Dear design office,

We run water treatment works for a regional utility. Together with our sister companies we are preparing a framework tender for a four-wheel-drive robot chassis, 200 a year. It will carry inspection instruments and small deliveries round our sites, driven by radio or by commands on a CAN bus. Because we buy by tender, every figure below must be measurable at acceptance.

It carries 60 kg on the flat top. Our equipment frames use slot-8 T-nuts in two lines 300 mm apart, and need 800 mm of length. They also need a 48 V outlet. Site rules set the supply at 48 V and the continuous drive power at 800 W.

To pass our gates and fit our vans it may be 1,200 mm long, 800 mm wide with the wheels straight and 450 mm high, and weigh 80 kg empty.

The ground is tarmac, gravel and mown grass, and turning must not tear the turf. Fully loaded it must:
- reach 18 km/h on the level;
- climb 15% ramps for up to five minutes, park on them, and keep climbing with one wheel off the ground;
- turn within a 2.4 m radius at the outer tyre;
- cross 50 mm kerbs at walking pace;
- keep 100 mm of ground clearance when standing, as puddles reach that depth;
- stop within 6 m from full speed when the emergency button is pressed, still steerable;
- run a two-hour round on one charge.

It works outdoors all year, to IP54. Our depot fitters must be able to change suspension and steering parts with hand tools.

We expect a middle-priced machine: sound, not luxurious. The maker is a sheet-metal and machining shop. At this number it can't pay for moulds or dies.

Regards,
Fleet procurement

## Design

I aim at 65 kg empty, but the pieces add up to about 74 kg, so I size for 134 kg laden: 1,315 N, or 329 N a wheel. On 15%, gravity takes 195 N and rolling about 33 N, 228 N in all. For jolts I allow 3 g upward on what the frame carries. A kerb I take as 2 g fore and aft on two wheels, 1.3 kN each.

Skid steering is simplest, but it drags the tyres sideways in every turn and tears the turf. So the front wheels steer. At 30 degrees on the inner wheel and about 22 on the outer, a 740 mm wheelbase turns in 740 / sin 22° + 115 = 2.1 m. A 1,000 mm wheelbase would need at least 2.5 m and fail.

The tyre is a bought 13x5.00-6 turf tyre, 320 mm across. The lowest point of the upright lies 38 mm below the wheel's centre, so a 260 mm tyre would leave only about 92 mm under it.

**Torque for the wheels that grip**

Four hub motors of 200 W would need four drivers, and cables across the steering and suspension. With one wheel in the air, each of the other three would run at about twice its rating on the ramp. One 800 W motor can send its torque wherever there is grip. It gives 2.55 N m at 3,000 rpm, 7.65 N m at peak.

The ratio is 9: 24 to 72 teeth at the motor, then 15 to 45 at each axle. Wheels at 333 rpm give 20 km/h. Rated pull is 2.55 × 9 / 0.16 = 143 N and peak pull 430 N. The ramp therefore asks 1.6 times the rated torque, which the motor bears only for a while; the driver watches the winding's thermistor. With the whole ratio at the motor, the prop shafts would carry up to 49 N m, some 490 MPa in their 8 mm necks. Split 3 by 3, they carry up to 19 N m and the necks see about 190 MPa.

Three open differentials would lose all drive with one wheel up. In each of mine, disc springs draw a bronze cone on each side gear into the case with 600 N. At a friction of 0.1 that is 0.1 × 600 × 12.4 / sin 10° = 4.3 N m a side, so the outputs may differ by 8.5 N m. Under load the gears' own thrust presses the cones harder, which raises this to about 15 N m at the motor's peak; one prop shaft can then get (23 + 15) / 2 = 19 N m. With one wheel up, the springs alone still put 8.5 + 3 × (8.5 / 3 + 8.5) = 42.5 N m on the ground, or 266 N, against the 228 N needed. The motor's 6 N m brake holds 337 N, against 195 N on the ramp.

The three differentials share their case, lid, inner gears and cups. Cases and lids are turned C45; cups and half shafts are 16MnCr5, hardened where pins slide. Bevel gears come from a gear maker, as 200 sets don't pay for a bevel machine.

**Tyres that steer beside the body**

A rigid chassis would lift a wheel on any rut and pass each kerb into the payload. I use double wishbones, milled from plate, with two shocks a wheel. The springs give 22 N/mm each, 17 to 19 N/mm at the wheel, so 60 kg sinks it 8 to 9 mm. Turning the spring collars down 5 mm takes that back; without this the front has only about 6 mm of bump left when laden.

Two folded towers of 5 mm S355 straddle each axle housing. They carry hinges and shocks and tie the floor to the payload frame. The lower arm's fork lies outside both, so one tower would take a kerb's whole thrust; a spacer tube on the pin passes part of it to the other. The hinge holes are reamed after folding, so bending can't shift them. The hinges keep 0.4 mm of play a side for the sheet's tolerance and coat.

When steered, the front tyres swing in under the body's edges. An 11 mm spacer under each front buffer therefore stops the front wheels after about 14 mm of bump; the rear ones have 30.

Turning a parked, braked wheel takes about 0.7 × 329 N × 0.068 m = 16 N m, so both need about 31; that lever combines the tyre's 52 mm offset from the kingpin with its width. The servo gives 30 N m rated and 60 peak. Its crank works two tie rods, and a window in the inner tower stops it half a degree past full lock. The rear uprights are the front ones, held by tie rods to a fixed plate.

**A closed tub**

The floor is 5 mm 6061, only 152 mm wide at the axles to leave the wheels room. Body panels are folded 5052, and a welded tube frame carries two 40 mm slot-8 profiles, 890 mm long. Everything we make comes from sheet, plate, bar, wire or stock profile, so no piece needs a mould or die. Every sheet blank's edges, except round the holes for clinch nuts and standoffs, are rounded before folding, as sharp ones can cut a fitter's hands. Foam gaskets, sponge strips and seam sealant close the tub.

The 48 V, 30 Ah battery stands on a bridge over the front prop shaft. Its main lead runs through a 40 A fuse and a contactor to the motor driver; servo and payload outlet have fuses of their own. No cable crosses a moving suspension joint. The stop button works a relay: the motor brakes at once while the servo stays live, and after 3 s the contactor drops and the holding brake sets.

Bought: motor, servo, wheels, shocks, bearings, seals, rod ends, bevel gears, battery and electrics, but for the circuit boards.

**Assembly and service**

Each bevel pinion stands head down on an anvil while its bearings are pressed on by their inner rings, so no ball carries the press force. Differentials and reducer are closed first; the reducer, end walls and prop shafts go on the floor. Each axle is built complete with its corners and slid onto its prop shaft, which floats 2 mm each way. Electrics, deck, frame, shell, battery and wheels follow. Later, with the bumper off, E-clips free the hinge pins, and each shock bolt comes out from between the towers. The battery lifts out through the top lid.

**Against the brief**

- Payload 60 kg, 48 V, 800 W: met; 3 g at mid-span puts about 70 MPa in the S235 side tubes. T-slots 300 mm apart, 890 mm long; 48 V outlet, radio and CAN: met.
- Size: met, 1,080 × 710 × 405 mm. At full lock the tyres reach about 790 mm.
- Mass: met at about 74 kg, though over my own 65.
- Speed: met, 20 km/h.
- Ramp: pull, parking and one wheel up met by calculation. Five minutes at 1.6 times rated torque is to be tested. At full speed that takes 1.6 × 17 = 27 A, above the driver's 25 A, so a stronger driver must come first.
- Turf: steered wheels meet the need; the limited-slip drag in tight turns is to be tested.
- Radius: met, 2.1 m.
- Clearance: met, about 112 mm standing laden. With all wheels on their buffers it falls to about 98.
- Kerb: to be tested. At walking pace I estimate 313 MPa in a 4 mm tower, too near its yield of 355. Ours of 5 mm see about 313 × (4 / 5)² = 200 MPa, for some 1 kg more. A laden kerb at full speed may still bend them, and such a strike must show that the wheel stays on and steers. Whether pull and momentum carry it up laden is still to be worked out.
- Stop: on the level about 4.5 m plus reaction, to be tested. Down a 15% ramp a stop from full speed takes about 7.8 m and nearly the relay's whole 3 s. A tilt sensor on the controller board therefore holds the robot to 16 km/h downhill, where (430 + 33 - 195) / 134 = 2.0 m/s² stops it in 4.44² / (2 × 2.0) = 4.9 m plus reaction, to be tested too. The sensor notices a ramp only once the robot is on it, so the manual must tell drivers to slow down before the crest; at 20 km/h the first metres stay a miss, open until the brake is stronger or the buyer says whether the 6 m covers ramps.
- Two hours: 1,440 Wh against some 460 W on grass gives about 3 hours without the payload's own draw, to be tested. At the outlet's full 360 W it lasts 1,440 / 820 = 1.8 hours, a miss: the buyer must state the draw, or the battery must grow.
- IP54: to be tested; the prop shafts turn in plain rubber grommets; if these leak, lip seals must replace them. Frost and heat: not shown; the buyer must name the range.
- Hand tools: met for arms, shocks, tie rods and servo, though the servo comes out only once the shell and a tower are off. Bearings, bushes and the outer joints' pins need a press. Spare arms and uprights therefore come with these already pressed in, to be swapped whole, at a higher price.
- Price: not costed.

Other weak spots are mine too. At full lock with the front buffer squeezed solid, I estimate 1 mm between tyre and deck, and the crank's stop lies beyond, so a longer spacer or narrower deck is needed. At motor peak with one axle slipping, the first pinion bearing carries about 3.3 kN, above its static rating of some 2.25 kN, so a larger one must be fitted before release. With one wheel gripping, a half shaft's 8 mm neck sees up to (57 + 25) / 2 = 41 N m, some 410 MPa, still to be checked against its steel. Some dowel pairs on towers and steering arms will want a hand reamer.

design.py (build123d, millimetres) builds the pieces and their assembly, and ends with product, the parts list, where each made piece names the folder of its shop programs. Its other words: bodies: what moves as one, the first standing still; joins: how the copies of a body hold; joints: a tree, each at 0 in the pose drawn; stops: copies that meet at the end of a range; loops: pins that close a linkage; couples: gears, screws, belts and cables; rolls: how it runs on the floor; springs: their two ends; cables: drawn only; order: each copy with the way it comes from, and how far; show: about six seconds of the product at work; along: threaded on before the wire is fixed; bends: pressed aside as the other moves; carries: the load of its use; yearly: how many are made in a year; spec: the ratings, loads, sizes and flows of such a product; drives: what moves each axis; tools: tool points with their payload. Part 1 of 4:

FILE: design.py
"""Four-wheel-drive robot chassis: one motor, three differentials, double wishbones, steered front axle."""

import math
from collections import namedtuple
from functools import cache
from types import SimpleNamespace

from build123d import *


def sin(degrees):
    return math.sin(math.radians(degrees))


def cos(degrees):
    return math.cos(math.radians(degrees))


# ------------------------------------------------------------------------------------------------ sizes
# The front is toward -y. Axle sizes are measured from the axle's middle on the ground, y toward the robot's centre.
LENGTH, WIDTH, WHEELBASE, TRACK = 1080, 710, 740, 575
AXLE_Y = WHEELBASE / 2
PLAY = 0.1                                       # end play of hinges, a side
TOWER_PLAY = 0.4                                 # end play a side of the hinges on the towers, for the sheet's tolerance and its coat
HEX_PLAY = 0.05                                  # off the flats of a driving hexagon
LEAD = 0.5                                       # lead-in chamfer
H7, K5 = 0.01, 0.01                              # middle sizes of the bearing seats: outer rings slide in, inner rings are pressed on
PIN_PRESS_STEEL, PIN_PRESS_ALU = 0.01, 0.02      # off a through hole that alone holds its ISO 8734 m6 dowel
SHIM_T = 0.5                                     # shims are picked in steps of 0.1 to set end play and backlash

# Wheel: 13x5.00-6 turf tyre on a 6 inch pressed rim
TYRE_D, TYRE_W, CAMBER = 320, 127, 2
HUB_Z = TYRE_D / 2
BEAD_R, RIM_R, RIM_W, RIM_T = 76.2, 90, 95, 2
TREAD_PAIRS, TREAD_DEPTH, BLOCK_PITCH, BLOCK_GAP, BLOCK_RISE, SIDE_RIBS = 31, 4, 28, 4, 5, 3
WHEEL_PCD, WHEEL_PILOT, DISC_T = 60, 40, 3       # four M8

# Floor and tub
FLOOR_Z, FLOOR_T = 138, 5
FLOOR_TOP = FLOOR_Z + FLOOR_T
FLOOR_END, SPINE_X, FLOOR_X = 475, 76, 250
SKIN = 2                                         # body panels, and their inside bend radius
WALL_Y, WALL_X, WING_ANGLE, WALL_FLANGE = 245, 128, 35, 20
POD_X, POD_LOW, POD_FOOT = 280, 175, (255.6, 141)
POD_EAVES, STRIP = 223, 6                        # the inner corners of a side cover's two long edges sink 2 into 6 x 6 sponge strips
WALL_TOP_X, WALL_FOOT_X, COVER_SCREW_Z = 90, 60, (200, 265)
WING_SCREW_X = 205
SHAFT_HOLE, CABLE_HOLE, CABLE_HOLE_AT = 22, 12.2, (62, -282)
BELLY_X, BELLY_Y, BELLY_Z, BELLY_T, BELLY_LIP, BELLY_LIP_T = 64, 60, 121, 4, 16, 3
BELLY_SCREWS = [(sx * (BELLY_X + 10), y) for sx in (1, -1) for y in (-45, 45)]

# Shell, deck, frame and rails
TOP_Z, CREASE_Z = 365, 332
SHELL_Y, TOP_X, SHELL_X = 505, 172, 218
FACET = SHELL_X - TOP_X
ROOF_SLOPE = (TOP_Z - CREASE_Z) / FACET
POD_HIGH = CREASE_Z - (POD_X - SHELL_X) * ROOF_SLOPE
RAIL, RAIL_X, RAIL_L, RAIL_SLOT, RAIL_CORE = 40, 150, 890, 8.2, 7.5     # 4040 profile, slot 8
RAIL_SCREW_Y = (-AXLE_Y, 0, AXLE_Y)
TUBE_W, TUBE_H, TUBE_WALL, TUBE_R, SIDE_TUBE_L, CROSS_TUBE_W = 25, 50, 1.5, 3, 880, 75
CROSS_TUBE_L = 2 * RAIL_X - TUBE_W
RIVET_NUT_D, RIVET_NUT_FLANGE, DECK_T = 9, 1.5, 3
FRAME_TOP = TOP_Z - SKIN - RIVET_NUT_FLANGE
DECK_TOP = FRAME_TOP - TUBE_H
DECK_Z = DECK_TOP - DECK_T
DECK_R = 9                                       # inside radius of the deck's edges, which the steered tyres swing under
DECK_OPENING = (128, -224, 215)                  # half width, front, rear
LIGHT = [(156, 353), (149, 346), (149, 328, 3), (97, 328), (90, 321), (156, 321)]    # x, z of the L
LENS_X, LENS_Z, LENS_L, LENS_H, LENS_T, LENS_POCKET, LENS_SCREW_X = 123, 337, 86, 42, 10, (69, 35, 4), 38.5
LID_Y, LID_HALF, LID_OPEN, LID_NOTCH = -100, (128, 152), (104, 130), (118, 28)    # the notches pass the battery's strap
LID_SCREWS = [(x, sy * y) for sy in (1, -1) for x, y in ((0, 141), (116, 141), (-116, 141), (116, 72), (-116, 72))]
PANEL_Y, PANEL_HALF, PANEL_OPEN = 455, (128, 40), (113, 20)
PANEL_SCREWS = [(x, sy * 31) for x in (-100, 0, 100) for sy in (1, -1)]
HATCH_T, HATCH_SPACER_D, BLIND_NUT_HOLE = 3, 8, 6.35    # the screws bear on spacers as thick as the fitted gasket
PANEL_PITCH, PANEL_BORE, GASKET_T, GASKET_FITTED = 38, 22, 3, 2    # 22 mm control fittings
WASHER_T, WASHER_FITTED = 1.2, 1                 # rubber washers under the fittings
PANEL_X, TAIL_X, TAIL_Z = (-90, 0, 90), [(k - 1.5) * PANEL_PITCH for k in range(4)], 337    # on the top panel; in the shell's rear face, where no payload covers them
COVER_Z = TOP_Z + GASKET_FITTED

# Nose and bumper
NOSE_X, NOSE_TOP_Y, NOSE_CREASE, NOSE_FOOT_Y = 82, 502, (512, 291), 452
NOSE_SCREW_X, NOSE_TOP_SCREW_Y, NOSE_FOOT_SCREW_Y = 50, 488, 465
BUMPER_Y, BUMPER_X, BUMPER_WING, BUMPER_TOP, BUMPER_CREASE = LENGTH / 2, 130, 20, 210, 179
BUMPER_FOOT_Y, BUMPER_CHIN, BUMPER_TAB_Y, BUMPER_T = 477, (140, 498), 422, 3

# Shock towers
TOWER_T, TOWER_IN, TOWER_X, TOWER_NECK, TOWER_BEAM_Z = 5, 41, 135, 78, 272
TOWER_OUT = TOWER_IN + TOWER_T
TOWER_FOOT, TOWER_LIP_Y = (56, 76), 12           # half width and reach of the foot; edge of the top flange
TOWER_RELIEF = (74, 162, 8)                      # outer corner, top and radius of the arch between foot and lower hinge ear
FOOT_SCREW, FRAME_SCREW = (45, 63), (100, 24)
TOWER_WINDOW = (45, 254, 286)
SHOCK_TOP, SHOCK_SPARE_X = (126, 281), 107
TOWER_DOWEL, TOWER_DOWEL_AT = (5, 10), (28, 17)  # beside and above the differential's axis

# Wishbones
LOWER_PIN, LOWER_L, LOWER_DROOP, LOWER_T = (89, 148), 135, 7, 12
OUTER_PIN = (LOWER_PIN[0] + LOWER_L * cos(LOWER_DROOP), LOWER_PIN[1] - LOWER_L * sin(LOWER_DROOP))
LOWER_HALF, SHOCK_U, SHOCK_SPARE_U, LOWER_TIP_R = 52, 82, 66, 5
HINGE_D, BUSH_L, BUSH_FLANGE = 6, 10, 1
HINGE_PLAY, CLIP_GROOVE, CLIP_LAND = 0.03, (5, 0.75), 3    # DIN 6799, 5; the pins stand 3 out
HINGE_SPACER = (6.2, 10, TOWER_IN - PLAY)        # bore, diameter and half length; through it both towers share the lower arm's thrust
UPPER_PIN, UPPER_T, UPPER_APEX, UPPER_TIP_R = (85, 240), 14, 92, 6
UPPER_HALF = TOWER_IN - BUSH_FLANGE - TOWER_PLAY

# Upright: sizes from the point where kingpin and wheel axis cross, x outboard
KINGPIN_X, KINGPIN_D = 236, 10
WHEEL_OFFSET = TRACK / 2 - KINGPIN_X
UPRIGHT_Z = HUB_Z + WHEEL_OFFSET * sin(CAMBER)
KNUCKLE_R, KNUCKLE_IN, KNUCKLE_FLAT, KNUCKLE_BULGE, LOCK_Z = 21, -8, 11, 15.5, 16.5
BELL_BORE, BOOT_SEAT_L, HOUSING_FROM, KNUCKLE_END, KNUCKLE_D = 25, 3, 20, 72, 50    # the bearing housing lies inside the rim
HUB_BEARING = (20, 42, 12)                       # 6004, sealed, one on each side of the wheel's plane
HUB_SEAT, HUB_BEARING_X, HUB_RELIEF = HUB_BEARING[1] + H7, (24, 55), (34, 1)
CIRCLIP_X, CIRCLIP_GROOVE, CIRCLIP_T = HUB_BEARING_X[1] + HUB_BEARING[2], (44.5, 1.85), 1.75    # DIN 472, 42
LUG_Y, LUG_T, ARM_ROW, ARM_DOWEL = 45, 10, 38, (5, 16)
ARM_SCREWS, ARM_DOWELS = [(x, ARM_ROW) for x in (38, 54)], [(x, ARM_ROW) for x in (27, 65)]
CARRIER_HALF, CARRIER_WEB, CARRIER_TIP, CARRIER_TOP, CARRIER_BOTTOM = 18, (-35, -25), 11, 32, -37
CARRIER_GAP = KNUCKLE_R + BUSH_FLANGE + PLAY
CARRIER_WINDOW, CARRIER_SLOPE = 25, (-8, 6)      # the top falls away inboard, for the rod end in bump
ROD_END_M8 = SimpleNamespace(bore=8, ball=16, half=8, neck=10.4, head=24, race=8, reach=36, shank=15, thread=16)
ROD_END_M6 = SimpleNamespace(bore=6, ball=12.7, half=7, neck=8.4, head=20, race=6, reach=30, shank=11, thread=14)
UPPER_BALL_Z = CARRIER_TOP + PLAY + ROD_END_M8.half
UPPER_BALL = (KINGPIN_X + UPPER_BALL_Z * sin(CAMBER), UPRIGHT_Z + UPPER_BALL_Z * cos(CAMBER))
UPPER_L = math.dist(UPPER_PIN, UPPER_BALL)
UPPER_DROOP = math.degrees(math.acos((UPPER_BALL[0] - UPPER_PIN[0]) / UPPER_L))
KINGPIN_FROM, KINGPIN_PLAY, KINGPIN_HEAD, KINGPIN_SLOT = 12.4, 0.02, (14, 3), (1.5, 1.5)    # a screwdriver turns the cross hole to its screw
STUD_L, STUD_THREAD = 27, 13                     # the upper kingpin carries the wishbone's ball
HUB_D, HUB_NOSE, HUB_FLANGE, HUB_END, HUB_HEX, STUB_END = 78, 26, (75, 84), 89, 17, 109
SPACER_L = HUB_BEARING_X[1] - HUB_BEARING_X[0] - HUB_BEARING[2]

# Shocks: sizes from the top eye
SHOCK_W, SHOCK_EYE = 12, 12
SHOCK_Y = TOWER_IN - 2 * PLAY - SHOCK_W / 2
# 19 N/mm at the wheel: 60 kg sinks it 8 with the collars as drawn, and 5 down on the collars takes that back
SPRING_D, SPRING_WIRE, SPRING_COILS, SPRING_FREE = 32, 4.3, 7.5, 82.7    # 22 N/mm
SHOCK_TUBE_D, COLLAR_T, LOCK_RING_T, SPRING_PILOT = 18, 4, 3, 23
SHOULDER_L, SHOULDER_THREAD = 25, (5, 9.5)       # ISO 7379, 6 x 25
SPRING_TOP, SPRING_L, SHOCK_TUBE_END = 40, 78, 92
SPRING_SEAT = SPRING_TOP + SPRING_L
REBOUND, BUFFER_D, BUFFER_L = 4, 14, 6           # the buffer is drawn as short as it squeezes
TRAVEL_SPACER_L = 11                             # under the front buffers: they stop the wheel before its tyre reaches the deck, at any lock
SHOCK_FOOT = (LOWER_PIN[0] + SHOCK_U * cos(LOWER_DROOP), LOWER_PIN[1] - SHOCK_U * sin(LOWER_DROOP))
SHOCK_L, STROKE = math.dist(SHOCK_TOP, SHOCK_FOOT), SPRING_SEAT - SHOCK_TUBE_END - BUFFER_L


def arm_lift(stroke):
    """Degrees by which the lower arm has risen when its shocks are so much shorter."""
    reach = math.dist(SHOCK_TOP, LOWER_PIN)
    angle = lambda length: math.degrees(math.acos((reach ** 2 + SHOCK_U ** 2 - length ** 2) / (2 * reach * SHOCK_U)))
    return round(angle(SHOCK_L) - angle(SHOCK_L - stroke), 2)


FRONT_BUMP, BUMP, DROOP = arm_lift(STROKE - TRAVEL_SPACER_L), arm_lift(STROKE), -arm_lift(-REBOUND)    # 14, 30 and 6 at the wheel

# Differentials: sizes along the axis from the spider pin; the lid is on the minus side
DIFF_Z, MODULE = 182, 1.5
CROWN_TEETH, PINION_TEETH, SIDE_TEETH, SPIDER_TEETH, SPUR_TEETH, MOTOR_TEETH = 45, 15, 16, 10, 72, 24
CASE_D, CASE_BORE, CASE_END, CASE_MOUTH, GEAR_BACK, CASE_PCD = 47, 32, 15, 12.7, 10.7, 39.5
LID_BACK, RING_BACK, RING_BORE, SPIDER_PIN_D = 16, 19.5, 31, 5
DIFF_BEARING, DIFF_BEARING_S, DIFF_HUB_END = (20, 32, 7), 25, 32.5    # 6804
DIFF_SEAT_END = DIFF_BEARING_S + DIFF_BEARING[2] + SHIM_T
SEAL, GEARBOX_HALF, GEARBOX_END = (21, 28, 4), 38, 41    # half the height, and half the length along the axis
GEAR_HUB_D, GEAR_HUB_END, GEAR_HEX, GEAR_HEX_L = 15, 18, 10, 8
SPIDER_SEAT, SPIDER_WASHER = 16.2, (10, 1)       # bronze washers on milled flats
# Limited slip: two disc springs behind each cup draw its side gear's bronze cone into the case with 600 N.
CONE_D, CONE_ANGLE, CONE_SEAT_END, CONE_HUB, CONE_PRESS = 26, 10, 19, (30, 22), 0.05
JOURNAL_D, CUP_BUSH, THRUST_WASHER = 12, (14, 12), (18, 1)
DISC_SPRING, DISC_FITTED = (12.2, 25, 0.7), 0.95    # DIN 2093 C 25, 1.6 high when free
CUP_S = DIFF_HUB_END + THRUST_WASHER[1] + 2 * DISC_FITTED
JOURNAL_L = CUP_S - GEAR_HUB_END
CUP_D, CUP_L, CUP_FLOOR, CUP_BORE, CUP_SLOT, CUP_SLOT_FROM, CUP_BALL = 21, 26, 6, 15.1, 4.1, 9, 17
CUP_SLEEVE_D, CUP_SLEEVE_PRESS = 23.5, 0.05      # the sleeve shuts the slots, so the drive pin can't leave
BALL, OUTER_BALL = SimpleNamespace(d=15, neck=8, tip=7), SimpleNamespace(d=18, neck=10, tip=8.5)    # the balls are faced flat at the tip
NECK_L, NECK_FILLET, SHAFT_D, DRIVE_PIN_D = 20, 2, 10, 4
BELL_D, BELL_MOUTH, BELL_FLOOR, BARREL_D, BARREL_L, JOINT_PIN = 24, -5, 10, 10, 14, (5, 22)
BELL_INSIDE, FORK_W, FORK_ANGLE = OUTER_BALL.d + 0.1, JOINT_PIN[0] + 0.2, 35
INNER_BALL_X = CUP_S + CUP_BALL
HALF_SHAFT_L = math.hypot(KINGPIN_X - INNER_BALL_X, DIFF_Z - UPRIGHT_Z)
SHAFT_DROOP = math.degrees(math.asin((DIFF_Z - UPRIGHT_Z) / HALF_SHAFT_L))
PINION_BEARING, PINION_SEAT, CARTRIDGE_D, CARTRIDGE_FLANGE = (15, 28, 7), 36, 36, (42, 3)    # 6902
PINION_CUP_Y, CARTRIDGE_END = 58, 63.5           # the pinion's shank runs through both bearings to its cup
PINION_BEARING_Y = (PINION_SEAT, PINION_CUP_Y - PLAY - PINION_BEARING[2])
PROP_FLOAT = 2                                   # end float of a prop shaft each way, for where its axle comes to be bolted
PROP_BALL = CUP_FLOOR + BALL.tip + PROP_FLOAT
PROP_L = AXLE_Y - PINION_CUP_Y - CUP_S - 2 * PROP_BALL
HOUSING_BORE, HOUSING_FACE, HOUSING_R = 70, 33, 3
HOUSING_SCREWS = [(sx * 20, sz * 24) for sx in (1, -1) for sz in (1, -1)]
COVER_SCREWS = [(sx * 32, sz * 31) for sx in (1, -1) for sz in (1, -1)]

# Reducer: x across and y up from the centre differential, z toward the front
MOTOR_ANGLE, MOTOR_SPAN = 15, MODULE * (SPUR_TEETH + MOTOR_TEETH) / 2
MOTOR_AT = (MOTOR_SPAN * cos(MOTOR_ANGLE), MOTOR_SPAN * sin(MOTOR_ANGLE))
MOTOR_FLANGE, MOTOR_SPIGOT, MOTOR_PCD, MOTOR_SHAFT, MOTOR_SHAFT_L, MOTOR_KEY, MOTOR_L = 80, 70, 90, 19, 35, 6, 160
MOTOR_BRAKE, MOTOR_SOCKETS = (-102, -138), ((-90, 48), (-122, 44), (-148, 38))    # phases, brake, encoder
SPUR_W, PINION_HUB_D, PINION_HUB_L, PINION_L, KEYWAY_TO, BACKLASH = 12, 30, 12, 28, 12.3, 0.1
PINION_S = -33
REDUCER_OUTLINE = [(-68, FLOOR_TOP - DIFF_Z), (112, FLOOR_TOP - DIFF_Z), (112, 64, 10), (-68, 64, 10)]
REDUCER_FACE, REDUCER_FLOOR, REDUCER_BOSS, REDUCER_POCKETS = 3, -1, 60, (116, 42, 50)
REDUCER_SCREWS, REDUCER_DOWELS = [(-60, -30), (-52, 52), (55, 57), (86, -28)], [(-60, 36), (102, -28)]
PLATE_MID, CASE_MID = -(GEARBOX_END + DIFF_BEARING_S) / 2, (REDUCER_FACE - DIFF_BEARING_S) / 2
REDUCER_FEET = [(-44, PLATE_MID), (15, PLATE_MID), (72, PLATE_MID), (68, CASE_MID)]
GEAR_SLOT = (44, 3, 23)

# Steering
STEER_ARM, STEER_ARM_T, CRANK_BALL, CRANK_T, CRANK_HALF = (-24, 85), 6, (16, 80), 6, 12
CRANK_SWING, CRANK_STOP_X = 27.6, 38.1           # 30 degrees at the inner wheel; the window stops the crank half a degree later
TOE_Z = DIFF_Z + GEARBOX_HALF
CRANK_Z, TOE_SCREW_Y = TOE_Z + 1, 31
SERVO_PLATE_Z, SERVO_PLATE_T, SERVO_PLATE_X, SERVO_EDGE_X = 233, 10, 42, 27
SERVO_D, SERVO_H, SERVO_PCD, HORN_D, HORN_PCD = 80, 56, 68, 34, 22
TIE_ROD_D, TIE_ROD_L, TIE_THREAD = 8, 162, 18

# Battery and electrics
BATTERY, BATTERY_Y, TRAY_Z, TRAY_X, TRAY_LEG_Y, TRAY_FOOT, PAD_T = (194, 176, 140), -132, 202, 126, 66, 22, 3
TRAY_SCREWS = [(sx * (TRAY_X + 13), sy * 45) for sx in (1, -1) for sy in (1, -1)]
STRAP_W, STRAP_SCREW_X = 50, 109
BATTERY_Z = TRAY_Z + PAD_T - 0.5                 # the strap squeezes the pad
EAR_T = 3
DRIVER, CONTACTOR, FUSE, CONVERTER, RECEIVER = (185, 55), (196, -62), (196, -122), (-120, 125), (-190, 105)
SERVO_FUSE, SERVO_FUSE_EARS = (183, -146), [(-24, 0), (24, 0)]
PAYLOAD_FUSE, STOP_RELAY, RESISTOR, RESISTOR_EARS = (196, -96), (-196, -105), (-46, 141), [(0, -76), (0, 76)]
DRIVER_EARS = [(sx * 35, sy * 80) for sx in (1, -1) for sy in (1, -1)]
CONTACTOR_EARS, FUSE_EARS, CONVERTER_EARS = [(-28, 0), (28, 0)], [(-34, 0), (34, 0)], [(0, -43), (0, 43)]
BOARD_AT, BOARD, BOARD_T, STANDOFF_L = (-192, 0), (80, 120), 1.6, 12
BOARD_HOLES = [(sx * 35, sy * 55) for sx in (1, -1) for sy in (1, -1)]
BOARD_Z = FLOOR_Z + STANDOFF_L
# Pin 1 of each socket on the controller board, and of the two on a light board
SOCKETS = {"power": (33, 44), "drive": (33, 30), "brake": (33, 14), "coil": (33, 2), "steer": (33, -12), "front lights": (33, -30),
           "radio": (-33, 44), "user": (-33, 26), "stop": (-33, 8), "rear lights": (-33, -10)}
LIGHT_SOCKETS = [(-9, 2), (7, 2)]
PITCH = {3: 0.5, 4: 0.7, 5: 0.8, 6: 1, 8: 1.25, 12: 1.75}
CLEAR = {3: 3.4, 4: 4.5, 5: 5.5, 6: 6.6, 8: 9}
CLINCH_HOLE = {4: 5.4, 5: 6.4, 6: 8.7}

# ------------------------------------------------------------------------------------------------ features
X, Y, Z = Vector(1, 0, 0), Vector(0, 1, 0), Vector(0, 0, 1)
Hole = namedtuple("Hole", "at along d depth tap ream sink blind")


def plain(at, along, d, depth, sink=0, blind=False):
    return Hole(Vector(at), along, d, depth, False, False, sink, blind)


def reamed(at, along, d, depth, blind=False):
    return Hole(Vector(at), along, d, depth, False, True, d + 0.6, blind)


def tapped(at, along, m, depth, blind=False):
    return Hole(Vector(at), along, m, depth, True, False, m + 0.4, blind)


def sunk(at, along, m, depth):
    """Clearance hole for an ISO 10642 head."""
    return plain(at, along, CLEAR[m], depth, sink=2.24 * m)


def pilot(hole):
    """Diameter and full-diameter depth of the drill that makes a hole."""
    if hole.tap:
        return round(hole.d - PITCH[hole.d] + 0.01, 1), hole.depth + 2 * PITCH[hole.d] * hole.blind
    if hole.ream:
        return hole.d - 0.2, hole.depth + 0.5 * hole.blind
    return hole.d, hole.depth


def outline(corners):
    """A face through corners (x, y) or (x, y, radius)."""
    points, path = [Vector(c[0], c[1]) for c in corners], []
    for k, corner in enumerate(corners):
        here, radius = points[k], corner[2] if len(corner) > 2 else 0
        back, on = (points[k - 1] - here).normalized(), (points[(k + 1) % len(points)] - here).normalized()
        half = back.get_angle(on) / 2
        leg = radius * cos(half) / sin(half)
        path.append((here + back * leg, here + (back + on).normalized() * (radius / sin(half) - radius), here + on * leg) if radius else (here,))
    edges = [Edge.make_three_point_arc(*p) for p in path if len(p) > 1]
    edges += [Edge.make_line(a[-1], b[0]) for a, b in zip(path, path[1:] + path[:1]) if (a[-1] - b[0]).length > 1e-6]
    face = Face(Wire.combine(edges)[0])
    return face if face.normal_at().Z > 0 else -face


def disc(d, at=(0, 0)):
    return Face(Wire.make_circle(d / 2, Plane(origin=(*at, 0))))


def box_corners(half_x, y0, y1, radius=0):
    return [(-half_x, y0, radius), (half_x, y0, radius), (half_x, y1, radius), (-half_x, y1, radius)]


def hexagon(flats):
    return [(flats / 2 / cos(30) * cos(60 * k), flats / 2 / cos(30) * sin(60 * k)) for k in range(6)]


def both_sides(corners, axis=0):
    """Corners of one half, and the same mirrored in coordinate `axis`."""
    return [*corners, *(tuple(-v if k == axis else v for k, v in enumerate(c)) for c in reversed(corners))]


def circle_of(diameter, count=4, start=45):
    return [(diameter / 2 * cos(start + 360 * k / count), diameter / 2 * sin(start + 360 * k / count)) for k in range(count)]


def prism(face, low, high, plane=Plane.XY, mode=Mode.ADD):
    """Extrudes a face from `low` to `high` along the plane's normal."""
    extrude(plane.offset(low) * face, amount=high - low, dir=plane.z_dir, mode=mode)


def turn(corners, plane=Plane.XY, mode=Mode.ADD):
    """Revolves corners (radius, height) about the plane's normal."""
    revolve(plane.location * Plane.XZ.location * outline(corners), axis=Axis(plane.origin, plane.z_dir), mode=mode)


def drill(holes):
    cutters = []
    for hole in holes:
        (core, deep), r = pilot(hole), hole.d / 2
        side = [(hole.sink / 2, 0), (r, hole.sink / 2 - r)] if hole.sink else [(r, 0)]
        side += [(r, hole.depth)] + [(core / 2, hole.depth), (core / 2, deep)] * (deep > hole.depth)
        tip = (0, deep + 0.18 * core * hole.blind)
        cutters.append(Plane(hole.at, z_dir=hole.along).location * Solid.revolve(Plane.XZ * outline([(0, 0), *side, tip]), 360, Axis.Z))
    add(cutters, mode=Mode.SUBTRACT)


def threads(holes):
    return [{"male": False, "d": h.d, "pitch": PITCH[h.d], "from": list(h.at), "to": list(h.at + h.along * h.depth)} for h in holes if h.tap]


def thread(male, d, start, end, pitch=None):
    return {"male": male, "d": d, "pitch": pitch or PITCH[d], "from": list(start), "to": list(end)}


class Sheet:
    """Folded sheet, given by the sharp corners (x, y, z) or (x, y, z, radius) of one side; the metal lies toward `inward` of the first face."""

    def __init__(self, thick, radius, corners, inward):
        self.thick, self.radius, self.faces, self.bends = thick, radius, [], []
        self.base = self.face(corners, Vector(inward))

    def face(self, corners, normal):
        points = [Vector(c[:3]) for c in corners]
        plane = Plane(points[0], x_dir=points[1] - points[0], z_dir=normal)
        face = SimpleNamespace(plane=plane, points=points, radii=[c[3] if len(c) > 3 else 0 for c in corners], back=[0] * len(points), bent=set(), cuts=[])
        self.faces.append(face)
        return face

    @staticmethod
    def edge(face, a, b):
        near = lambda p: min((p - a).length, (p - b).length) < 1e-4
        return next(k for k, p in enumerate(face.points) if near(p) and near(face.points[(k + 1) % len(face.points)]))

    @staticmethod
    def inward(face, k):
        p = face.points
        spin = sum(((a - p[0]).cross(b - p[0]) for a, b in zip(p, p[1:])), Vector())
        return spin.cross(p[(k + 1) % len(p)] - p[k]).normalized()

    def flange(self, parent, corners):
        """A face bent off `parent`; its first two corners are an edge of the parent."""
        k = self.edge(parent, Vector(corners[0][:3]), Vector(corners[1][:3]))
        out, up = -self.inward(parent, k), parent.plane.z_dir
        away = self.inward(SimpleNamespace(points=[Vector(c[:3]) for c in corners]), 0)
        angle = math.degrees(math.atan2(away.dot(up), away.dot(out)))
        child = self.face(corners, up * cos(angle) - out * sin(angle))
        parent.back[k] = child.back[0] = (self.radius + self.thick * (angle > 0)) * sin(abs(angle) / 2) / cos(angle / 2)
        parent.bent.add(k)
        child.bent.add(0)
        self.bends.append(SimpleNamespace(parent=parent, edge=k, child=child, angle=angle, out=out, setback=child.back[0]))
        return child

    def seam(self, one, other):
        """The first face runs out to the corner and covers the other's edge, with a gap for the weld."""
        a, b = [p for p in one.points if any((p - q).length < 1e-4 for q in other.points)]
        other.back[self.edge(other, a, b)] = self.thick * sin(one.plane.z_dir.get_angle(other.plane.z_dir)) + 0.15

    def window(self, face, corners):
        face.cuts.append(outline([(*tuple(face.plane.to_local_coords(Vector(c[:3])))[:2], *c[3:]) for c in corners]))

    def holes(self, face, d, places):
        face.cuts += [disc(d, tuple(face.plane.to_local_coords(Vector(p)))[:2]) for p in places]

    def corners(self, face):
        """The corners of a face's flat part."""
        found = []
        for k, point in enumerate(face.points):
            a, b = self.inward(face, k - 1), self.inward(face, k)
            c, u, v = a.dot(b), face.back[k - 1], face.back[k]
            found.append(point + (a * (u - c * v) + b * (v - c * u)) / (1 - c * c))
        return found

    def sketch(self, face):
        flat = outline([(*tuple(face.plane.to_local_coords(p))[:2], r) for p, r in zip(self.corners(face), face.radii)])
        return Face(flat.outer_wire(), [cut.outer_wire() for cut in face.cuts])

    def span(self, bend):
        """Start, direction and length of a bend along the parent's flat part; it stops short of a neighbouring bend, as relief."""
        along, ends = bend.out.cross(bend.parent.plane.z_dir), []
        for face, k in ((bend.parent, bend.edge), (bend.child, 0)):
            points, n = self.corners(face), len(face.points)
            (low, a), (high, b) = sorted((points[i % n].dot(along), self.thick * (j % n in face.bent)) for i, j in ((k, k - 1), (k + 1, k + 1)))
            ends.append((low + a, high - b))
        low, high = max(e[0] for e in ends), min(e[1] for e in ends)
        point = self.corners(bend.parent)[bend.edge]
        return point + along * (low - point.dot(along)), along, high - low


def fold(sheet):
    parts = [Solid.extrude(face.plane * sheet.sketch(face), face.plane.z_dir * sheet.thick) for face in sheet.faces]
    for bend in sheet.bends:
        (start, along, length), up = sheet.span(bend), bend.parent.plane.z_dir
        section = Face(Wire.make_polygon([start, start + along * length, start + along * length + up * sheet.thick, start + up * sheet.thick]))
        centre = start + up * (sheet.radius + sheet.thick if bend.angle > 0 else -sheet.radius)
        parts.append(Solid.revolve(section, abs(bend.angle), Axis(centre, along * math.copysign(1, bend.angle))))
    add(parts)


def level(corners, z):
    return [(c[0], c[1], z, *c[2:]) for c in corners]


def upright(corners, y):
    return [(c[0], y, *c[1:]) for c in corners]


def shifted(corners, x, y):
    return [(c[0] + x, c[1] + y, *c[2:]) for c in corners]


def at_both_ends(places):
    return [*places, *((-x, -y) for x, y in places)]


def involute(teeth, radius, pressure, thinned):
    """Half the angle in degrees that a tooth takes up at this radius."""
    pitch_r = MODULE * teeth / 2
    there = math.acos(min(1, pitch_r * cos(pressure) / radius))
    return math.degrees((math.pi * MODULE / 2 - thinned) / 2 / pitch_r + sin(pressure) / cos(pressure) - math.radians(pressure) - math.tan(there) + there)


def spur_outline(teeth):
    pitch_r = MODULE * teeth / 2
    root, tip = pitch_r - 1.25 * MODULE, pitch_r + MODULE
    foot = max(root + 0.3 * MODULE, pitch_r * cos(20))
    edges = []
    for k in range(teeth):
        point = lambda r, side, tooth=k: Vector(r, 0).rotate(Axis.Z, 360 * tooth / teeth + side * involute(teeth, max(r, foot), 20, BACKLASH))
        for side in (-1, 1):
            edges += [Edge.make_line(point(root, side), point(foot, side)), Edge.make_three_point_arc(*(point(r, side) for r in (foot, (foot + tip) / 2, tip)))]
        edges += [Edge.make_three_point_arc(point(tip, -1), point(tip, 0), point(tip, 1)), Edge.make_line(point(root, 1), point(root, -1, k + 1))]
    return Face(Wire.combine(edges)[0])


def bevel_cone(teeth, mate, width, height, toe=False):
    """Radius and distance from the apex of a point `height` above the pitch cone, at heel or toe."""
    angle, reach = math.degrees(math.atan2(teeth, mate)), MODULE * math.hypot(teeth, mate) / 2
    f = 1 - toe * width / reach
    return f * (reach * sin(angle) + height * cos(angle)), f * (reach * cos(angle) - height * sin(angle))


def bevel_teeth(teeth, mate, width, back, bore, pressure=20, addendum=1.0):
    """A straight bevel gear about z with its apex at the origin and a gap toward +x. back: its corners from the heel to the bore."""
    tip, root = addendum * MODULE, -(addendum + 0.25) * MODULE
    cone = lambda height, toe=False: bevel_cone(teeth, mate, width, height, toe)
    turn([(bore / 2, cone(root - 0.2, True)[1]), cone(root - 0.2, True), cone(tip, True), cone(tip), cone(root - 0.2), *back])
    angle, reach = math.degrees(math.atan2(teeth, mate)), MODULE * math.hypot(teeth, mate) / 2
    virtual, ray = teeth / cos(angle), Vector(sin(angle), 0, cos(angle))

    def gap(distance):
        def point(height, side):
            r, z = cone(height)
            p = Vector(r, 0, z).rotate(Axis.Z, side * (180 / teeth - involute(virtual, MODULE * virtual / 2 + height, pressure, BACKLASH) / cos(angle)))
            return p * (distance / p.dot(ray))
        over = ray * distance + Vector(cos(angle), 0, -sin(angle)) * (tip + 1.5) * distance / reach
        heights = (root, 0, tip + 0.1)
        return Wire([Edge.make_line(point(root, 1), point(root, -1)), Edge.make_three_point_arc(*(point(h, -1) for h in heights)),
                     Edge.make_line(point(heights[2], -1), over), Edge.make_line(over, point(heights[2], 1)), Edge.make_three_point_arc(*(point(h, 1) for h in heights[::-1]))])

    cutter = Solid.make_loft([gap(reach - width - 0.6), gap(reach + 0.4)], ruled=True)
    add([cutter.rotate(Axis.Z, 360 * k / teeth) for k in range(teeth)], mode=Mode.SUBTRACT)


# ------------------------------------------------------------------------------------------------ floor, frame and body
# Sealant fills the seams of floor, belly tray, end walls and deck, and cured beads of it lie on the wings' edges and the deck's rim; none is drawn
# Every sheet blank's edges, except round the holes for clinch nuts and standoffs, are rounded before folding; drawn sharp
def wing_y(x):
    """y of the front wall's outside, so far from the middle."""
    return -WALL_Y + (abs(x) - WALL_X) * sin(WING_ANGLE) / cos(WING_ANGLE)


WALL_SCREW_IN = 12.5
WALL_FOOT_SCREWS = [(sx * x, y) for sx in (1, -1) for x, y in ((WALL_FOOT_X, WALL_SCREW_IN - WALL_Y), (WING_SCREW_X, wing_y(WING_SCREW_X) + WALL_SCREW_IN / cos(WING_ANGLE)))]
WALL_TOP_SCREWS = [(sx * WALL_TOP_X, WALL_SCREW_IN - WALL_Y) for sx in (1, -1)]
COVER_SCREW_Y = -wing_y(POD_X - SKIN) - WALL_SCREW_IN
NOSE_TOP_SCREWS = [(sx * NOSE_SCREW_X, -NOSE_TOP_SCREW_Y) for sx in (1, -1)]
NOSE_FOOT_SCREWS = [(sx * NOSE_SCREW_X, -NOSE_FOOT_SCREW_Y) for sx in (1, -1)]
OUTER_FOOT_SCREWS, INNER_FOOT_SCREWS = ([(sx * FOOT_SCREW[0], sy * FOOT_SCREW[1] - AXLE_Y) for sx in (1, -1)] for sy in (-1, 1))
FRAME_SCREWS = [(sx * FRAME_SCREW[0], sy * FRAME_SCREW[1]) for sx in (1, -1) for sy in (1, -1)]
UNITS = {"Motor driver": (DRIVER, DRIVER_EARS), "Contactor": (CONTACTOR, CONTACTOR_EARS), "Fuse holder": (FUSE, FUSE_EARS), "Servo fuse": (SERVO_FUSE, SERVO_FUSE_EARS),
         "Payload fuse": (PAYLOAD_FUSE, SERVO_FUSE_EARS), "Converter": (CONVERTER, CONVERTER_EARS), "Stop relay": (STOP_RELAY, CONTACTOR_EARS), "Brake resistor": (RESISTOR, RESISTOR_EARS)}
GEAR_SCREWS = [p for at, ears in UNITS.values() for p in shifted(ears, *at)]
FLOOR_HOLES = [*(tapped((*p, FLOOR_TOP), -Z, 4, FLOOR_T) for p in GEAR_SCREWS + BELLY_SCREWS),
               *(tapped((*p, FLOOR_TOP), -Z, 5, FLOOR_T) for p in shifted(TRAY_SCREWS, 0, BATTERY_Y)),
               *(sunk((x, -s, FLOOR_Z), Z, 5, FLOOR_T) for x, s in REDUCER_FEET),
               *(plain((*p, FLOOR_TOP), -Z, 4.2, FLOOR_T) for p in shifted(BOARD_HOLES, *BOARD_AT))]


def floor_sheet():
    quarter = [(SPINE_X, -FLOOR_END, 3), (SPINE_X, -WALL_Y, 8), (WALL_X, -WALL_Y), (FLOOR_X, wing_y(FLOOR_X))]
    sheet = Sheet(FLOOR_T, FLOOR_T, level(both_sides(both_sides(quarter, 1)), FLOOR_Z), Z)
    sheet.window(sheet.base, level(box_corners(*GEAR_SLOT, 3), FLOOR_Z))    # the spur wheel dips into the belly tray
    sheet.holes(sheet.base, CLEAR[6], level(at_both_ends(NOSE_FOOT_SCREWS + OUTER_FOOT_SCREWS + INNER_FOOT_SCREWS), FLOOR_Z))
    sheet.holes(sheet.base, CLEAR[5], level(at_both_ends(WALL_FOOT_SCREWS), FLOOR_Z))
    return sheet


def make_floor_plate():
    with BuildPart() as floor:
        fold(floor_sheet())
        drill(FLOOR_HOLES)
    return floor.part


# The belly tray is skid and sump in one piece: the spur wheel runs in the middle pocket, between two ribs that bear on the floor plate
BELLY_BODY, BELLY_LIPS = (box_corners(half, -BELLY_Y, BELLY_Y, 3) for half in (BELLY_X, BELLY_X + BELLY_LIP))
BELLY_POCKETS = [box_corners(*GEAR_SLOT, 5.5), *(box_corners(BELLY_X - 5, *span, 5.5) for span in ((5 - BELLY_Y, GEAR_SLOT[1] - 5), (GEAR_SLOT[2] + 5, BELLY_Y - 5)))]
BELLY_HOLES = [plain((*p, FLOOR_Z), -Z, CLEAR[4], BELLY_LIP_T) for p in BELLY_SCREWS]


def make_belly_tray():
    with BuildPart() as tray:
        prism(outline(BELLY_BODY), BELLY_Z, FLOOR_Z)
        prism(outline(BELLY_LIPS), FLOOR_Z - BELLY_LIP_T, FLOOR_Z)
        for pocket in BELLY_POCKETS:
            prism(outline(pocket), BELLY_Z + BELLY_T, FLOOR_Z, mode=Mode.SUBTRACT)
        drill(BELLY_HOLES)
    return tray.part


def end_wall_sheet():
    y, inset = -WALL_Y, -WALL_Y + WALL_FLANGE
    sheet = Sheet(SKIN, SKIN, upright(box_corners(WALL_X, FLOOR_TOP, DECK_Z), y), Y)
    sheet.holes(sheet.base, SHAFT_HOLE, [(0, y, DIFF_Z)])
    for z, screws in ((FLOOR_TOP, WALL_FOOT_SCREWS[::2]), (DECK_Z, WALL_TOP_SCREWS)):
        lip = sheet.flange(sheet.base, level([(-WALL_X, y), (WALL_X, y), (WALL_X - 8, inset), (8 - WALL_X, inset)], z))
        sheet.holes(lip, CLINCH_HOLE[5], level(screws, z))
    edge_x, eaves = POD_X - SKIN, SHELL_X + 1.6
    roof = lambda x: CREASE_Z - (x - SHELL_X) * ROOF_SLOPE - 3
    for sx in (1, -1):
        on = lambda x, z: (sx * x, wing_y(x), z)
        wing = sheet.flange(sheet.base, [on(WALL_X, DECK_Z), on(WALL_X, FLOOR_TOP), on(FLOOR_X, FLOOR_TOP), on(edge_x, POD_LOW + 2), on(edge_x, roof(edge_x)), on(eaves, roof(eaves)),
                                         (*on(eaves, DECK_Z), DECK_R + DECK_T)])
        inside = lambda x: (sx * x, wing_y(x) + WALL_FLANGE / cos(WING_ANGLE), FLOOR_TOP)
        foot = sheet.flange(wing, [on(WALL_X, FLOOR_TOP), on(FLOOR_X, FLOOR_TOP), inside(FLOOR_X - 12), inside(WALL_X - 4)])
        sheet.holes(foot, CLINCH_HOLE[5], level([p for p in WALL_FOOT_SCREWS[1::2] if p[0] * sx > 0], FLOOR_TOP))
        back = wing_y(edge_x) + WALL_FLANGE
        lip = sheet.flange(wing, [on(edge_x, POD_LOW + 2), on(edge_x, roof(edge_x)), (sx * edge_x, back, roof(edge_x), 3), (sx * edge_x, back, POD_LOW + 2, 3)])
        sheet.holes(lip, CLINCH_HOLE[5], [(sx * edge_x, -COVER_SCREW_Y, z) for z in COVER_SCREW_Z])
    return sheet


def make_end_wall():
    with BuildPart() as wall:
        fold(end_wall_sheet())
    return wall.part


def side_cover_sheet():
    across = lambda x, z: [(x, wing_y(x), z), (x, -wing_y(x), z)]
    high, low = across(POD_X, POD_HIGH), across(POD_X, POD_LOW)
    sheet = Sheet(SKIN, SKIN, high + low[::-1], -X)
    sheet.flange(sheet.base, high + across(POD_EAVES, CREASE_Z - (POD_EAVES - SHELL_X) * ROOF_SLOPE)[::-1])
    sheet.flange(sheet.base, low + across(*POD_FOOT)[::-1])
    sheet.holes(sheet.base, CLEAR[5], [(POD_X, sy * COVER_SCREW_Y, z) for sy in (1, -1) for z in COVER_SCREW_Z])
    return sheet


def make_side_cover():
    with BuildPart() as cover:
        fold(side_cover_sheet())
    return cover.part


def sponge_strip(x, top):
    """From wing to wing, stuck on the edge at x."""
    reach = lambda at: wing_y(at) + SKIN / cos(WING_ANGLE) + PLAY
    with BuildPart() as strip:
        prism(outline(both_sides([(at, reach(at)) for at in (x, x + STRIP)], 1)), top - STRIP, top)
    return strip.part


def deck_sheet():
    end_y, side_y, relief_x = SHELL_Y - SKIN - 0.5, SHELL_Y - FACET - 1.7, SHELL_X - DECK_R - DECK_T - 1
    quarter = [(TOP_X - 1, -end_y), (relief_x, relief_x - TOP_X + 1 - end_y), (relief_x, -side_y), (SHELL_X, -side_y)]
    sheet = Sheet(DECK_T, DECK_R, level(both_sides(both_sides(quarter, 1)), DECK_Z), Z)
    for sx in (1, -1):    # the sides turn up under the shell's eaves
        edge = [(sx * SHELL_X, sy * side_y) for sy in (1, -1)]
        sheet.flange(sheet.base, level(edge, DECK_Z) + level(edge[::-1], CREASE_Z - 1.8))
    sheet.window(sheet.base, level(box_corners(*DECK_OPENING, 8), DECK_Z))
    sheet.holes(sheet.base, CLEAR[6], level(at_both_ends(shifted(FRAME_SCREWS, 0, -AXLE_Y)), DECK_Z))
    sheet.holes(sheet.base, CLEAR[5], level(at_both_ends(NOSE_TOP_SCREWS + WALL_TOP_SCREWS), DECK_Z))
    sheet.holes(sheet.base, CABLE_HOLE, level(both_sides([CABLE_HOLE_AT]), DECK_Z))
    return sheet


def make_deck():
    with BuildPart() as deck:
        fold(deck_sheet())
    return deck.part


NOTCH_Y = [BATTERY_Y - LID_Y + s * LID_NOTCH[1] for s in (-1, 1)]
LID_OPENING = both_sides([(LID_OPEN[0], -LID_OPEN[1], 6), (LID_OPEN[0], NOTCH_Y[0], 3), *((LID_NOTCH[0], y, 3) for y in NOTCH_Y), (LID_OPEN[0], NOTCH_Y[1], 3), (*LID_OPEN, 6)])
PANEL_OPENING = box_corners(PANEL_OPEN[0], -PANEL_OPEN[1], PANEL_OPEN[1], 6)


def shell_sheet():
    sheet = Sheet(SKIN, SKIN, level(box_corners(TOP_X, -SHELL_Y, SHELL_Y), TOP_Z), -Z)
    corner_y, slopes = SHELL_Y - FACET, {}
    for sx in (1, -1):
        crease = [(sx * SHELL_X, y, CREASE_Z) for y in (corner_y, -corner_y)]
        slopes[sx] = sheet.flange(sheet.base, [(sx * TOP_X, -SHELL_Y, TOP_Z), (sx * TOP_X, SHELL_Y, TOP_Z), *crease])
    for sy in (1, -1):
        y = sy * SHELL_Y
        end = sheet.flange(sheet.base, upright(box_corners(TOP_X, TOP_Z, DECK_Z), y))
        for sx in (1, -1):
            sheet.window(end, upright([(sx * c[0], *c[1:]) for c in LIGHT], y))
            facet = sheet.flange(end, [(sx * TOP_X, y, DECK_Z), (sx * TOP_X, y, TOP_Z), (sx * SHELL_X, sy * corner_y, CREASE_Z), (sx * SHELL_X, sy * corner_y, DECK_Z)])
            sheet.seam(facet, slopes[sx])    # TIG welded and ground flush; drawn as folded
        if sy > 0:
            sheet.holes(end, PANEL_BORE + 0.3, [(x, y, TAIL_Z) for x in TAIL_X])
    sheet.holes(sheet.base, CLEAR[6], [(sx * RAIL_X, y, TOP_Z) for sx in (1, -1) for y in RAIL_SCREW_Y])
    for y, opening, screws in ((LID_Y, LID_OPENING, LID_SCREWS), (PANEL_Y, PANEL_OPENING, PANEL_SCREWS)):
        sheet.window(sheet.base, level(shifted(opening, 0, y), TOP_Z))
        sheet.holes(sheet.base, BLIND_NUT_HOLE, level(shifted(screws, 0, y), TOP_Z))
    return sheet


def make_shell():
    with BuildPart() as shell:
        fold(shell_sheet())
    return shell.part


def nose_sheet():
    across = lambda y, z, r=0: [(-NOSE_X, -y, z, r), (NOSE_X, -y, z, r)]
    top, crease, foot = across(NOSE_TOP_Y, DECK_Z), across(*NOSE_CREASE), across(NOSE_FOOT_Y, FLOOR_TOP + SKIN)
    sheet = Sheet(SKIN, SKIN, crease + foot[::-1], Vector(0, NOSE_CREASE[1] - FLOOR_TOP - SKIN, NOSE_CREASE[0] - NOSE_FOOT_Y))
    brow = sheet.flange(sheet.base, crease + top[::-1])
    lip = sheet.flange(brow, top + across(NOSE_TOP_SCREW_Y - 10, DECK_Z, 3)[::-1])
    sheet.holes(lip, CLINCH_HOLE[5], level(NOSE_TOP_SCREWS, DECK_Z))
    toe = sheet.flange(sheet.base, foot + level([(SPINE_X, -FLOOR_END, 3), (-SPINE_X, -FLOOR_END, 3)], FLOOR_TOP + SKIN))
    sheet.holes(toe, CLINCH_HOLE[6], level(NOSE_FOOT_SCREWS, FLOOR_TOP + SKIN))
    return sheet


def make_nose_panel():
    with BuildPart() as nose:
        fold(nose_sheet())
    return nose.part

def bumper_sheet():
    tab_z, tip_x, tip_y = FLOOR_Z - BUMPER_T, BUMPER_X + BUMPER_WING, BUMPER_Y - BUMPER_WING
    chin = lambda x, y, r=0: (x, -y, tab_z + (y - BUMPER_FOOT_Y) * (BUMPER_CREASE - tab_z) / (BUMPER_Y - BUMPER_FOOT_Y), r)
    sheet = Sheet(BUMPER_T, BUMPER_T, upright(box_corners(BUMPER_X, BUMPER_CREASE, BUMPER_TOP), -BUMPER_Y), Y)
    top = sheet.flange(sheet.base, level([(-BUMPER_X, -BUMPER_Y), (BUMPER_X, -BUMPER_Y), (tip_x, -tip_y), (-tip_x, -tip_y)], BUMPER_TOP))
    half = [chin(BUMPER_X, BUMPER_Y), chin(tip_x, tip_y), chin(*BUMPER_CHIN, 12), chin(SPINE_X + 3, BUMPER_CHIN[1], 4), chin(SPINE_X, BUMPER_FOOT_Y)]
    corners = both_sides(half)
    slope = sheet.flange(sheet.base, corners[-1:] + corners[:-1])
    tab = sheet.flange(slope, level([(-SPINE_X, -BUMPER_FOOT_Y), (SPINE_X, -BUMPER_FOOT_Y), (SPINE_X, -BUMPER_TAB_Y, 4), (-SPINE_X, -BUMPER_TAB_Y, 4)], tab_z))
    sheet.holes(tab, CLEAR[6], level(NOSE_FOOT_SCREWS + OUTER_FOOT_SCREWS, tab_z))
    for sx in (1, -1):
        wing = sheet.flange(sheet.base, [chin(sx * BUMPER_X, BUMPER_Y), (sx * BUMPER_X, -BUMPER_Y, BUMPER_TOP), (sx * tip_x, -tip_y, BUMPER_TOP), chin(sx * tip_x, tip_y)])
        sheet.seam(wing, top)    # welded and ground flush; drawn as folded
        sheet.seam(wing, slope)
    return sheet


def make_bumper():
    with BuildPart() as bumper:
        fold(bumper_sheet())
    return bumper.part


def plate_sheet(thick, corners):
    return Sheet(thick, thick, level(corners, 0), Z)


def hatch_sheet(thick, half, screws, opening=None):
    """Lid or panel, or with an opening its gasket."""
    sheet = plate_sheet(thick, box_corners(half[0], -half[1], half[1], 8))
    sheet.holes(sheet.base, HATCH_SPACER_D if opening else CLEAR[4], level(screws, 0))
    if opening:
        sheet.window(sheet.base, level(opening, 0))
    return sheet


def lid_sheet():
    return hatch_sheet(HATCH_T, LID_HALF, LID_SCREWS)


def lid_gasket_sheet():
    return hatch_sheet(GASKET_T, LID_HALF, LID_SCREWS, LID_OPENING)


def panel_sheet():
    sheet = hatch_sheet(HATCH_T, PANEL_HALF, PANEL_SCREWS)
    sheet.holes(sheet.base, PANEL_BORE + 0.3, [(x, 0, 0) for x in PANEL_X])
    return sheet


def panel_gasket_sheet():
    return hatch_sheet(GASKET_T, PANEL_HALF, PANEL_SCREWS, PANEL_OPENING)


def make_service_lid():
    with BuildPart() as lid:
        fold(lid_sheet())
    return lid.part


def make_lid_gasket():
    with BuildPart() as gasket:
        fold(lid_gasket_sheet())
    return gasket.part


def make_control_panel():
    with BuildPart() as panel:
        fold(panel_sheet())
    return panel.part


def make_panel_gasket():
    with BuildPart() as gasket:
        fold(panel_gasket_sheet())
    return gasket.part


def battery_tray_sheet():
    lip_x, lip_y, top = BATTERY[0] / 2 - 5, BATTERY[1] / 2 + 1, TRAY_Z
    sheet = Sheet(SKIN, SKIN, level(both_sides(both_sides([(lip_x, -lip_y), (TRAY_X, -TRAY_LEG_Y)], 1)), top), -Z)
    sheet.holes(sheet.base, CLINCH_HOLE[5], [(sx * STRAP_SCREW_X, 0, top) for sx in (1, -1)])
    for s in (1, -1):
        sheet.flange(sheet.base, upright([(-lip_x, top), (lip_x, top), (lip_x, top + 16, 3), (-lip_x, top + 16, 3)], s * lip_y))
        across = lambda x, z, r=0: [(s * x, -TRAY_LEG_Y, z, r), (s * x, TRAY_LEG_Y, z, r)]
        leg = sheet.flange(sheet.base, across(TRAY_X, top) + across(TRAY_X, FLOOR_TOP + SKIN)[::-1])
        foot = sheet.flange(leg, across(TRAY_X, FLOOR_TOP + SKIN) + across(TRAY_X + TRAY_FOOT, FLOOR_TOP + SKIN, 3)[::-1])
        sheet.holes(foot, CLEAR[5], level([p for p in TRAY_SCREWS if p[0] * s > 0], FLOOR_TOP + SKIN))
    return sheet


def make_battery_tray():
    with BuildPart() as tray:
        fold(battery_tray_sheet())
    return tray.part


def strap_sheet():
    top, leg_x = BATTERY_Z + BATTERY[2], BATTERY[0] / 2 + 0.5
    sheet = Sheet(SKIN, SKIN, level(box_corners(leg_x, -STRAP_W / 2, STRAP_W / 2), top), Z)
    for s in (1, -1):
        across = lambda x, z, r=0: [(s * x, -STRAP_W / 2, z, r), (s * x, STRAP_W / 2, z, r)]
        leg = sheet.flange(sheet.base, across(leg_x, top) + across(leg_x, TRAY_Z)[::-1])
        foot = sheet.flange(leg, across(leg_x, TRAY_Z) + across(STRAP_SCREW_X + 8, TRAY_Z, 3)[::-1])
        sheet.holes(foot, CLEAR[5], [(s * STRAP_SCREW_X, 0, TRAY_Z)])
    return sheet


def make_battery_strap():
    with BuildPart() as strap:
        fold(strap_sheet())
    return strap.part


def pad_sheet():
    return plate_sheet(PAD_T, box_corners(BATTERY[0] / 2 - 6, 4 - BATTERY[1] / 2, BATTERY[1] / 2 - 4, 8))


def make_battery_pad():
    with BuildPart() as pad:
        fold(pad_sheet())
    return pad.part


def tube_section(width, height):
    return Face(outline(box_corners(width / 2, -height / 2, height / 2, TUBE_R)).outer_wire(),
                [outline(box_corners(width / 2 - TUBE_WALL, TUBE_WALL - height / 2, height / 2 - TUBE_WALL, TUBE_R - TUBE_WALL)).outer_wire()])


SIDE_TUBE_HOLES = [plain((x, 0, TUBE_H / 2), -Z, RIVET_NUT_D, TUBE_WALL) for x in RAIL_SCREW_Y]
CROSS_TUBE_HOLES = [*(plain((*p, TUBE_W / 2), -Z, 13, TUBE_WALL) for p in FRAME_SCREWS), *(plain((*p, -TUBE_W / 2), Z, CLEAR[6], TUBE_WALL) for p in FRAME_SCREWS)]


def make_side_tube():
    with BuildPart() as tube:
        prism(tube_section(TUBE_W, TUBE_H), -SIDE_TUBE_L / 2, SIDE_TUBE_L / 2, Plane.YZ)
        drill(SIDE_TUBE_HOLES)
    return tube.part


def make_cross_tube():
    with BuildPart() as tube:
        prism(tube_section(CROSS_TUBE_W, TUBE_W), -CROSS_TUBE_L / 2, CROSS_TUBE_L / 2, Plane.YZ)
        drill(CROSS_TUBE_HOLES)
    return tube.part


def rail_section():
    half, lip, quarter = RAIL / 2, RAIL_SLOT / 2, []
    chamber = both_sides([(lip, half), (lip, 16), (5.7, 16), (5.7, 18.2), (10, 18.2), (10, 11.4), (6.1, RAIL_CORE)])[::-1]
    for k in range(4):
        quarter += [(x * cos(90 * k) - y * sin(90 * k), x * sin(90 * k) + y * cos(90 * k), *r) for x, y, *r in [(half, half, 2), *chamber[::-1]]]
    cells = [outline(shifted(box_corners(3.25, -3.25, 3.25, 0.6), sx * 15, sy * 15)) for sx in (1, -1) for sy in (1, -1)]
    return Face(outline(quarter).outer_wire(), [f.outer_wire() for f in (*cells, disc(6.8))])


RAIL_HOLES = [hole for x in RAIL_SCREW_Y for hole in (plain((x, 0, RAIL / 2), -Z, 14, RAIL / 2 - RAIL_CORE), sunk((x, 0, RAIL_CORE), -Z, 6, 2 * RAIL_CORE))]    # slot nuts slide over the sunk heads


def make_payload_rail():
    with BuildPart() as rail:
        prism(rail_section(), -RAIL_L / 2, RAIL_L / 2, Plane.YZ)
        drill(RAIL_HOLES)
    return rail.part


LENS_HOLES = [plain((sx * LENS_SCREW_X, 0, LENS_T), -Z, 2.5, 8.5, blind=True) for sx in (1, -1)]
LENS_OUTLINE = box_corners(LENS_L / 2, -LENS_H / 2, LENS_H / 2, 2)
LENS_RECESS = box_corners(LENS_POCKET[0] / 2, -LENS_POCKET[1] / 2, LENS_POCKET[1] / 2, 3.5)


def make_light_lens():
    with BuildPart() as lens:
        prism(outline(LENS_OUTLINE), 0, LENS_T)
        prism(outline(LENS_RECESS), LENS_T - LENS_POCKET[2], LENS_T, mode=Mode.SUBTRACT)
        drill(LENS_HOLES)
    return lens.part


def make_light_board():
    with BuildPart() as board:
        prism(outline(box_corners(LENS_L / 2, -LENS_H / 2, LENS_H / 2)), 0, BOARD_T)
        drill(plain((sx * LENS_SCREW_X, 0, 0), Z, 3.2, BOARD_T) for sx in (1, -1))
    return board.part


def make_controller_board():
    with BuildPart() as board:
        prism(outline(box_corners(BOARD[0] / 2, -BOARD[1] / 2, BOARD[1] / 2)), 0, BOARD_T)
        drill(plain((*p, 0), Z, 3.2, BOARD_T) for p in BOARD_HOLES)
    return board.part


# ------------------------------------------------------------------------------------------------ towers and suspension
SERVO_EDGE_Z = SERVO_PLATE_Z + SERVO_PLATE_T / 2


def tower_sheet(inner):
    """Both towers are drawn on the +y side of the axle."""
    (lx, lz), (ux, uz), (foot_x, foot_y), (_, relief_z, relief_r) = LOWER_PIN, UPPER_PIN, TOWER_FOOT, TOWER_RELIEF
    half = [(foot_x, FLOOR_TOP + TOWER_T), (foot_x, relief_z, relief_r), TOWER_RELIEF, (lx - 8, lz - 8, 6), (lx + 8, lz - 8, 7),
            (ux + 8, uz + 6, 7), (TOWER_NECK, uz + 18, 8), (TOWER_NECK, TOWER_BEAM_Z, 8), (TOWER_X, TOWER_BEAM_Z, 8), (TOWER_X, DECK_Z)]
    sheet = Sheet(TOWER_T, TOWER_T, upright(both_sides(half), TOWER_OUT), -Y)
    lip = sheet.flange(sheet.base, level([(-TOWER_X, TOWER_OUT), (TOWER_X, TOWER_OUT), (TOWER_X, TOWER_LIP_Y, 4), (-TOWER_X, TOWER_LIP_Y, 4)], DECK_Z))
    sheet.holes(lip, CLINCH_HOLE[6], level(both_sides([FRAME_SCREW]), DECK_Z))
    sheet.window(sheet.base, upright(box_corners(*TOWER_WINDOW, 8), TOWER_OUT))
    sheet.holes(sheet.base, CLEAR[5], [(sx * SERVO_EDGE_X, TOWER_OUT, SERVO_EDGE_Z) for sx in (1, -1)])
    if inner:
        sheet.holes(sheet.base, CARTRIDGE_D + 0.3, [(0, TOWER_OUT, DIFF_Z)])
        sheet.window(sheet.base, upright(box_corners(CRANK_STOP_X, TOE_Z - 2, CRANK_Z + CRANK_T + 2, 2), TOWER_OUT))
    foot = sheet.flange(sheet.base, level([(-foot_x, TOWER_OUT), (foot_x, TOWER_OUT), (foot_x, foot_y, 4), (-foot_x, foot_y, 4)], FLOOR_TOP + TOWER_T))
    sheet.holes(foot, CLINCH_HOLE[6], level(both_sides([FOOT_SCREW]), FLOOR_TOP + TOWER_T))
    return sheet


TOWER_HOLES = [*(reamed((sx * x, TOWER_OUT, z), -Y, HINGE_D, TOWER_T) for sx in (1, -1) for x, z in (LOWER_PIN, UPPER_PIN)),
               *(tapped((sx * x, TOWER_OUT, SHOCK_TOP[1]), -Y, 8, TOWER_T)._replace(sink=0) for sx in (1, -1) for x in (SHOCK_TOP[0], SHOCK_SPARE_X)),
               *(reamed((x, TOWER_OUT, DIFF_Z + z), -Y, TOWER_DOWEL[0] + 0.03, TOWER_T) for x, z in both_sides([TOWER_DOWEL_AT])),
               *(plain((x, TOWER_OUT, DIFF_Z + z), -Y, CLEAR[5], TOWER_T) for x, z in HOUSING_SCREWS)]


def make_outer_tower():
    with BuildPart() as tower:
        fold(tower_sheet(False))
        drill(TOWER_HOLES)
    return tower.part


def make_inner_tower():
    with BuildPart() as tower:
        fold(tower_sheet(True))
        drill(TOWER_HOLES)
    return tower.part


INNER_FORK, OUTER_FORK = TOWER_OUT + BUSH_FLANGE + TOWER_PLAY, CARRIER_HALF + BUSH_FLANGE + PLAY
INNER_PRONG, OUTER_PRONG, SLOT_HALF = 57, 29, SHOCK_W / 2 + 2 * PLAY
LOWER_ENDS = (-LOWER_T / 2, LOWER_L + LOWER_T / 2)
LOWER_OUTLINE = both_sides([(13, INNER_FORK, 4), (LOWER_ENDS[0], INNER_FORK), (LOWER_ENDS[0], INNER_PRONG), (14, INNER_PRONG, 10), (32, LOWER_HALF, 10), (96, LOWER_HALF, 10),
                            (126, OUTER_PRONG, 10), (LOWER_ENDS[1], OUTER_PRONG), (LOWER_ENDS[1], OUTER_FORK), (105, OUTER_FORK, 4)], 1)
LOWER_WINDOWS = [both_sides([(24, 39, 5), (42, 39, 5), (54, 13, 5), (96, 13, 5)], 1),
                 *(shifted(box_corners(19, -SLOT_HALF, SLOT_HALF, 3.5), 74, sy * SHOCK_Y) for sy in (1, -1))]
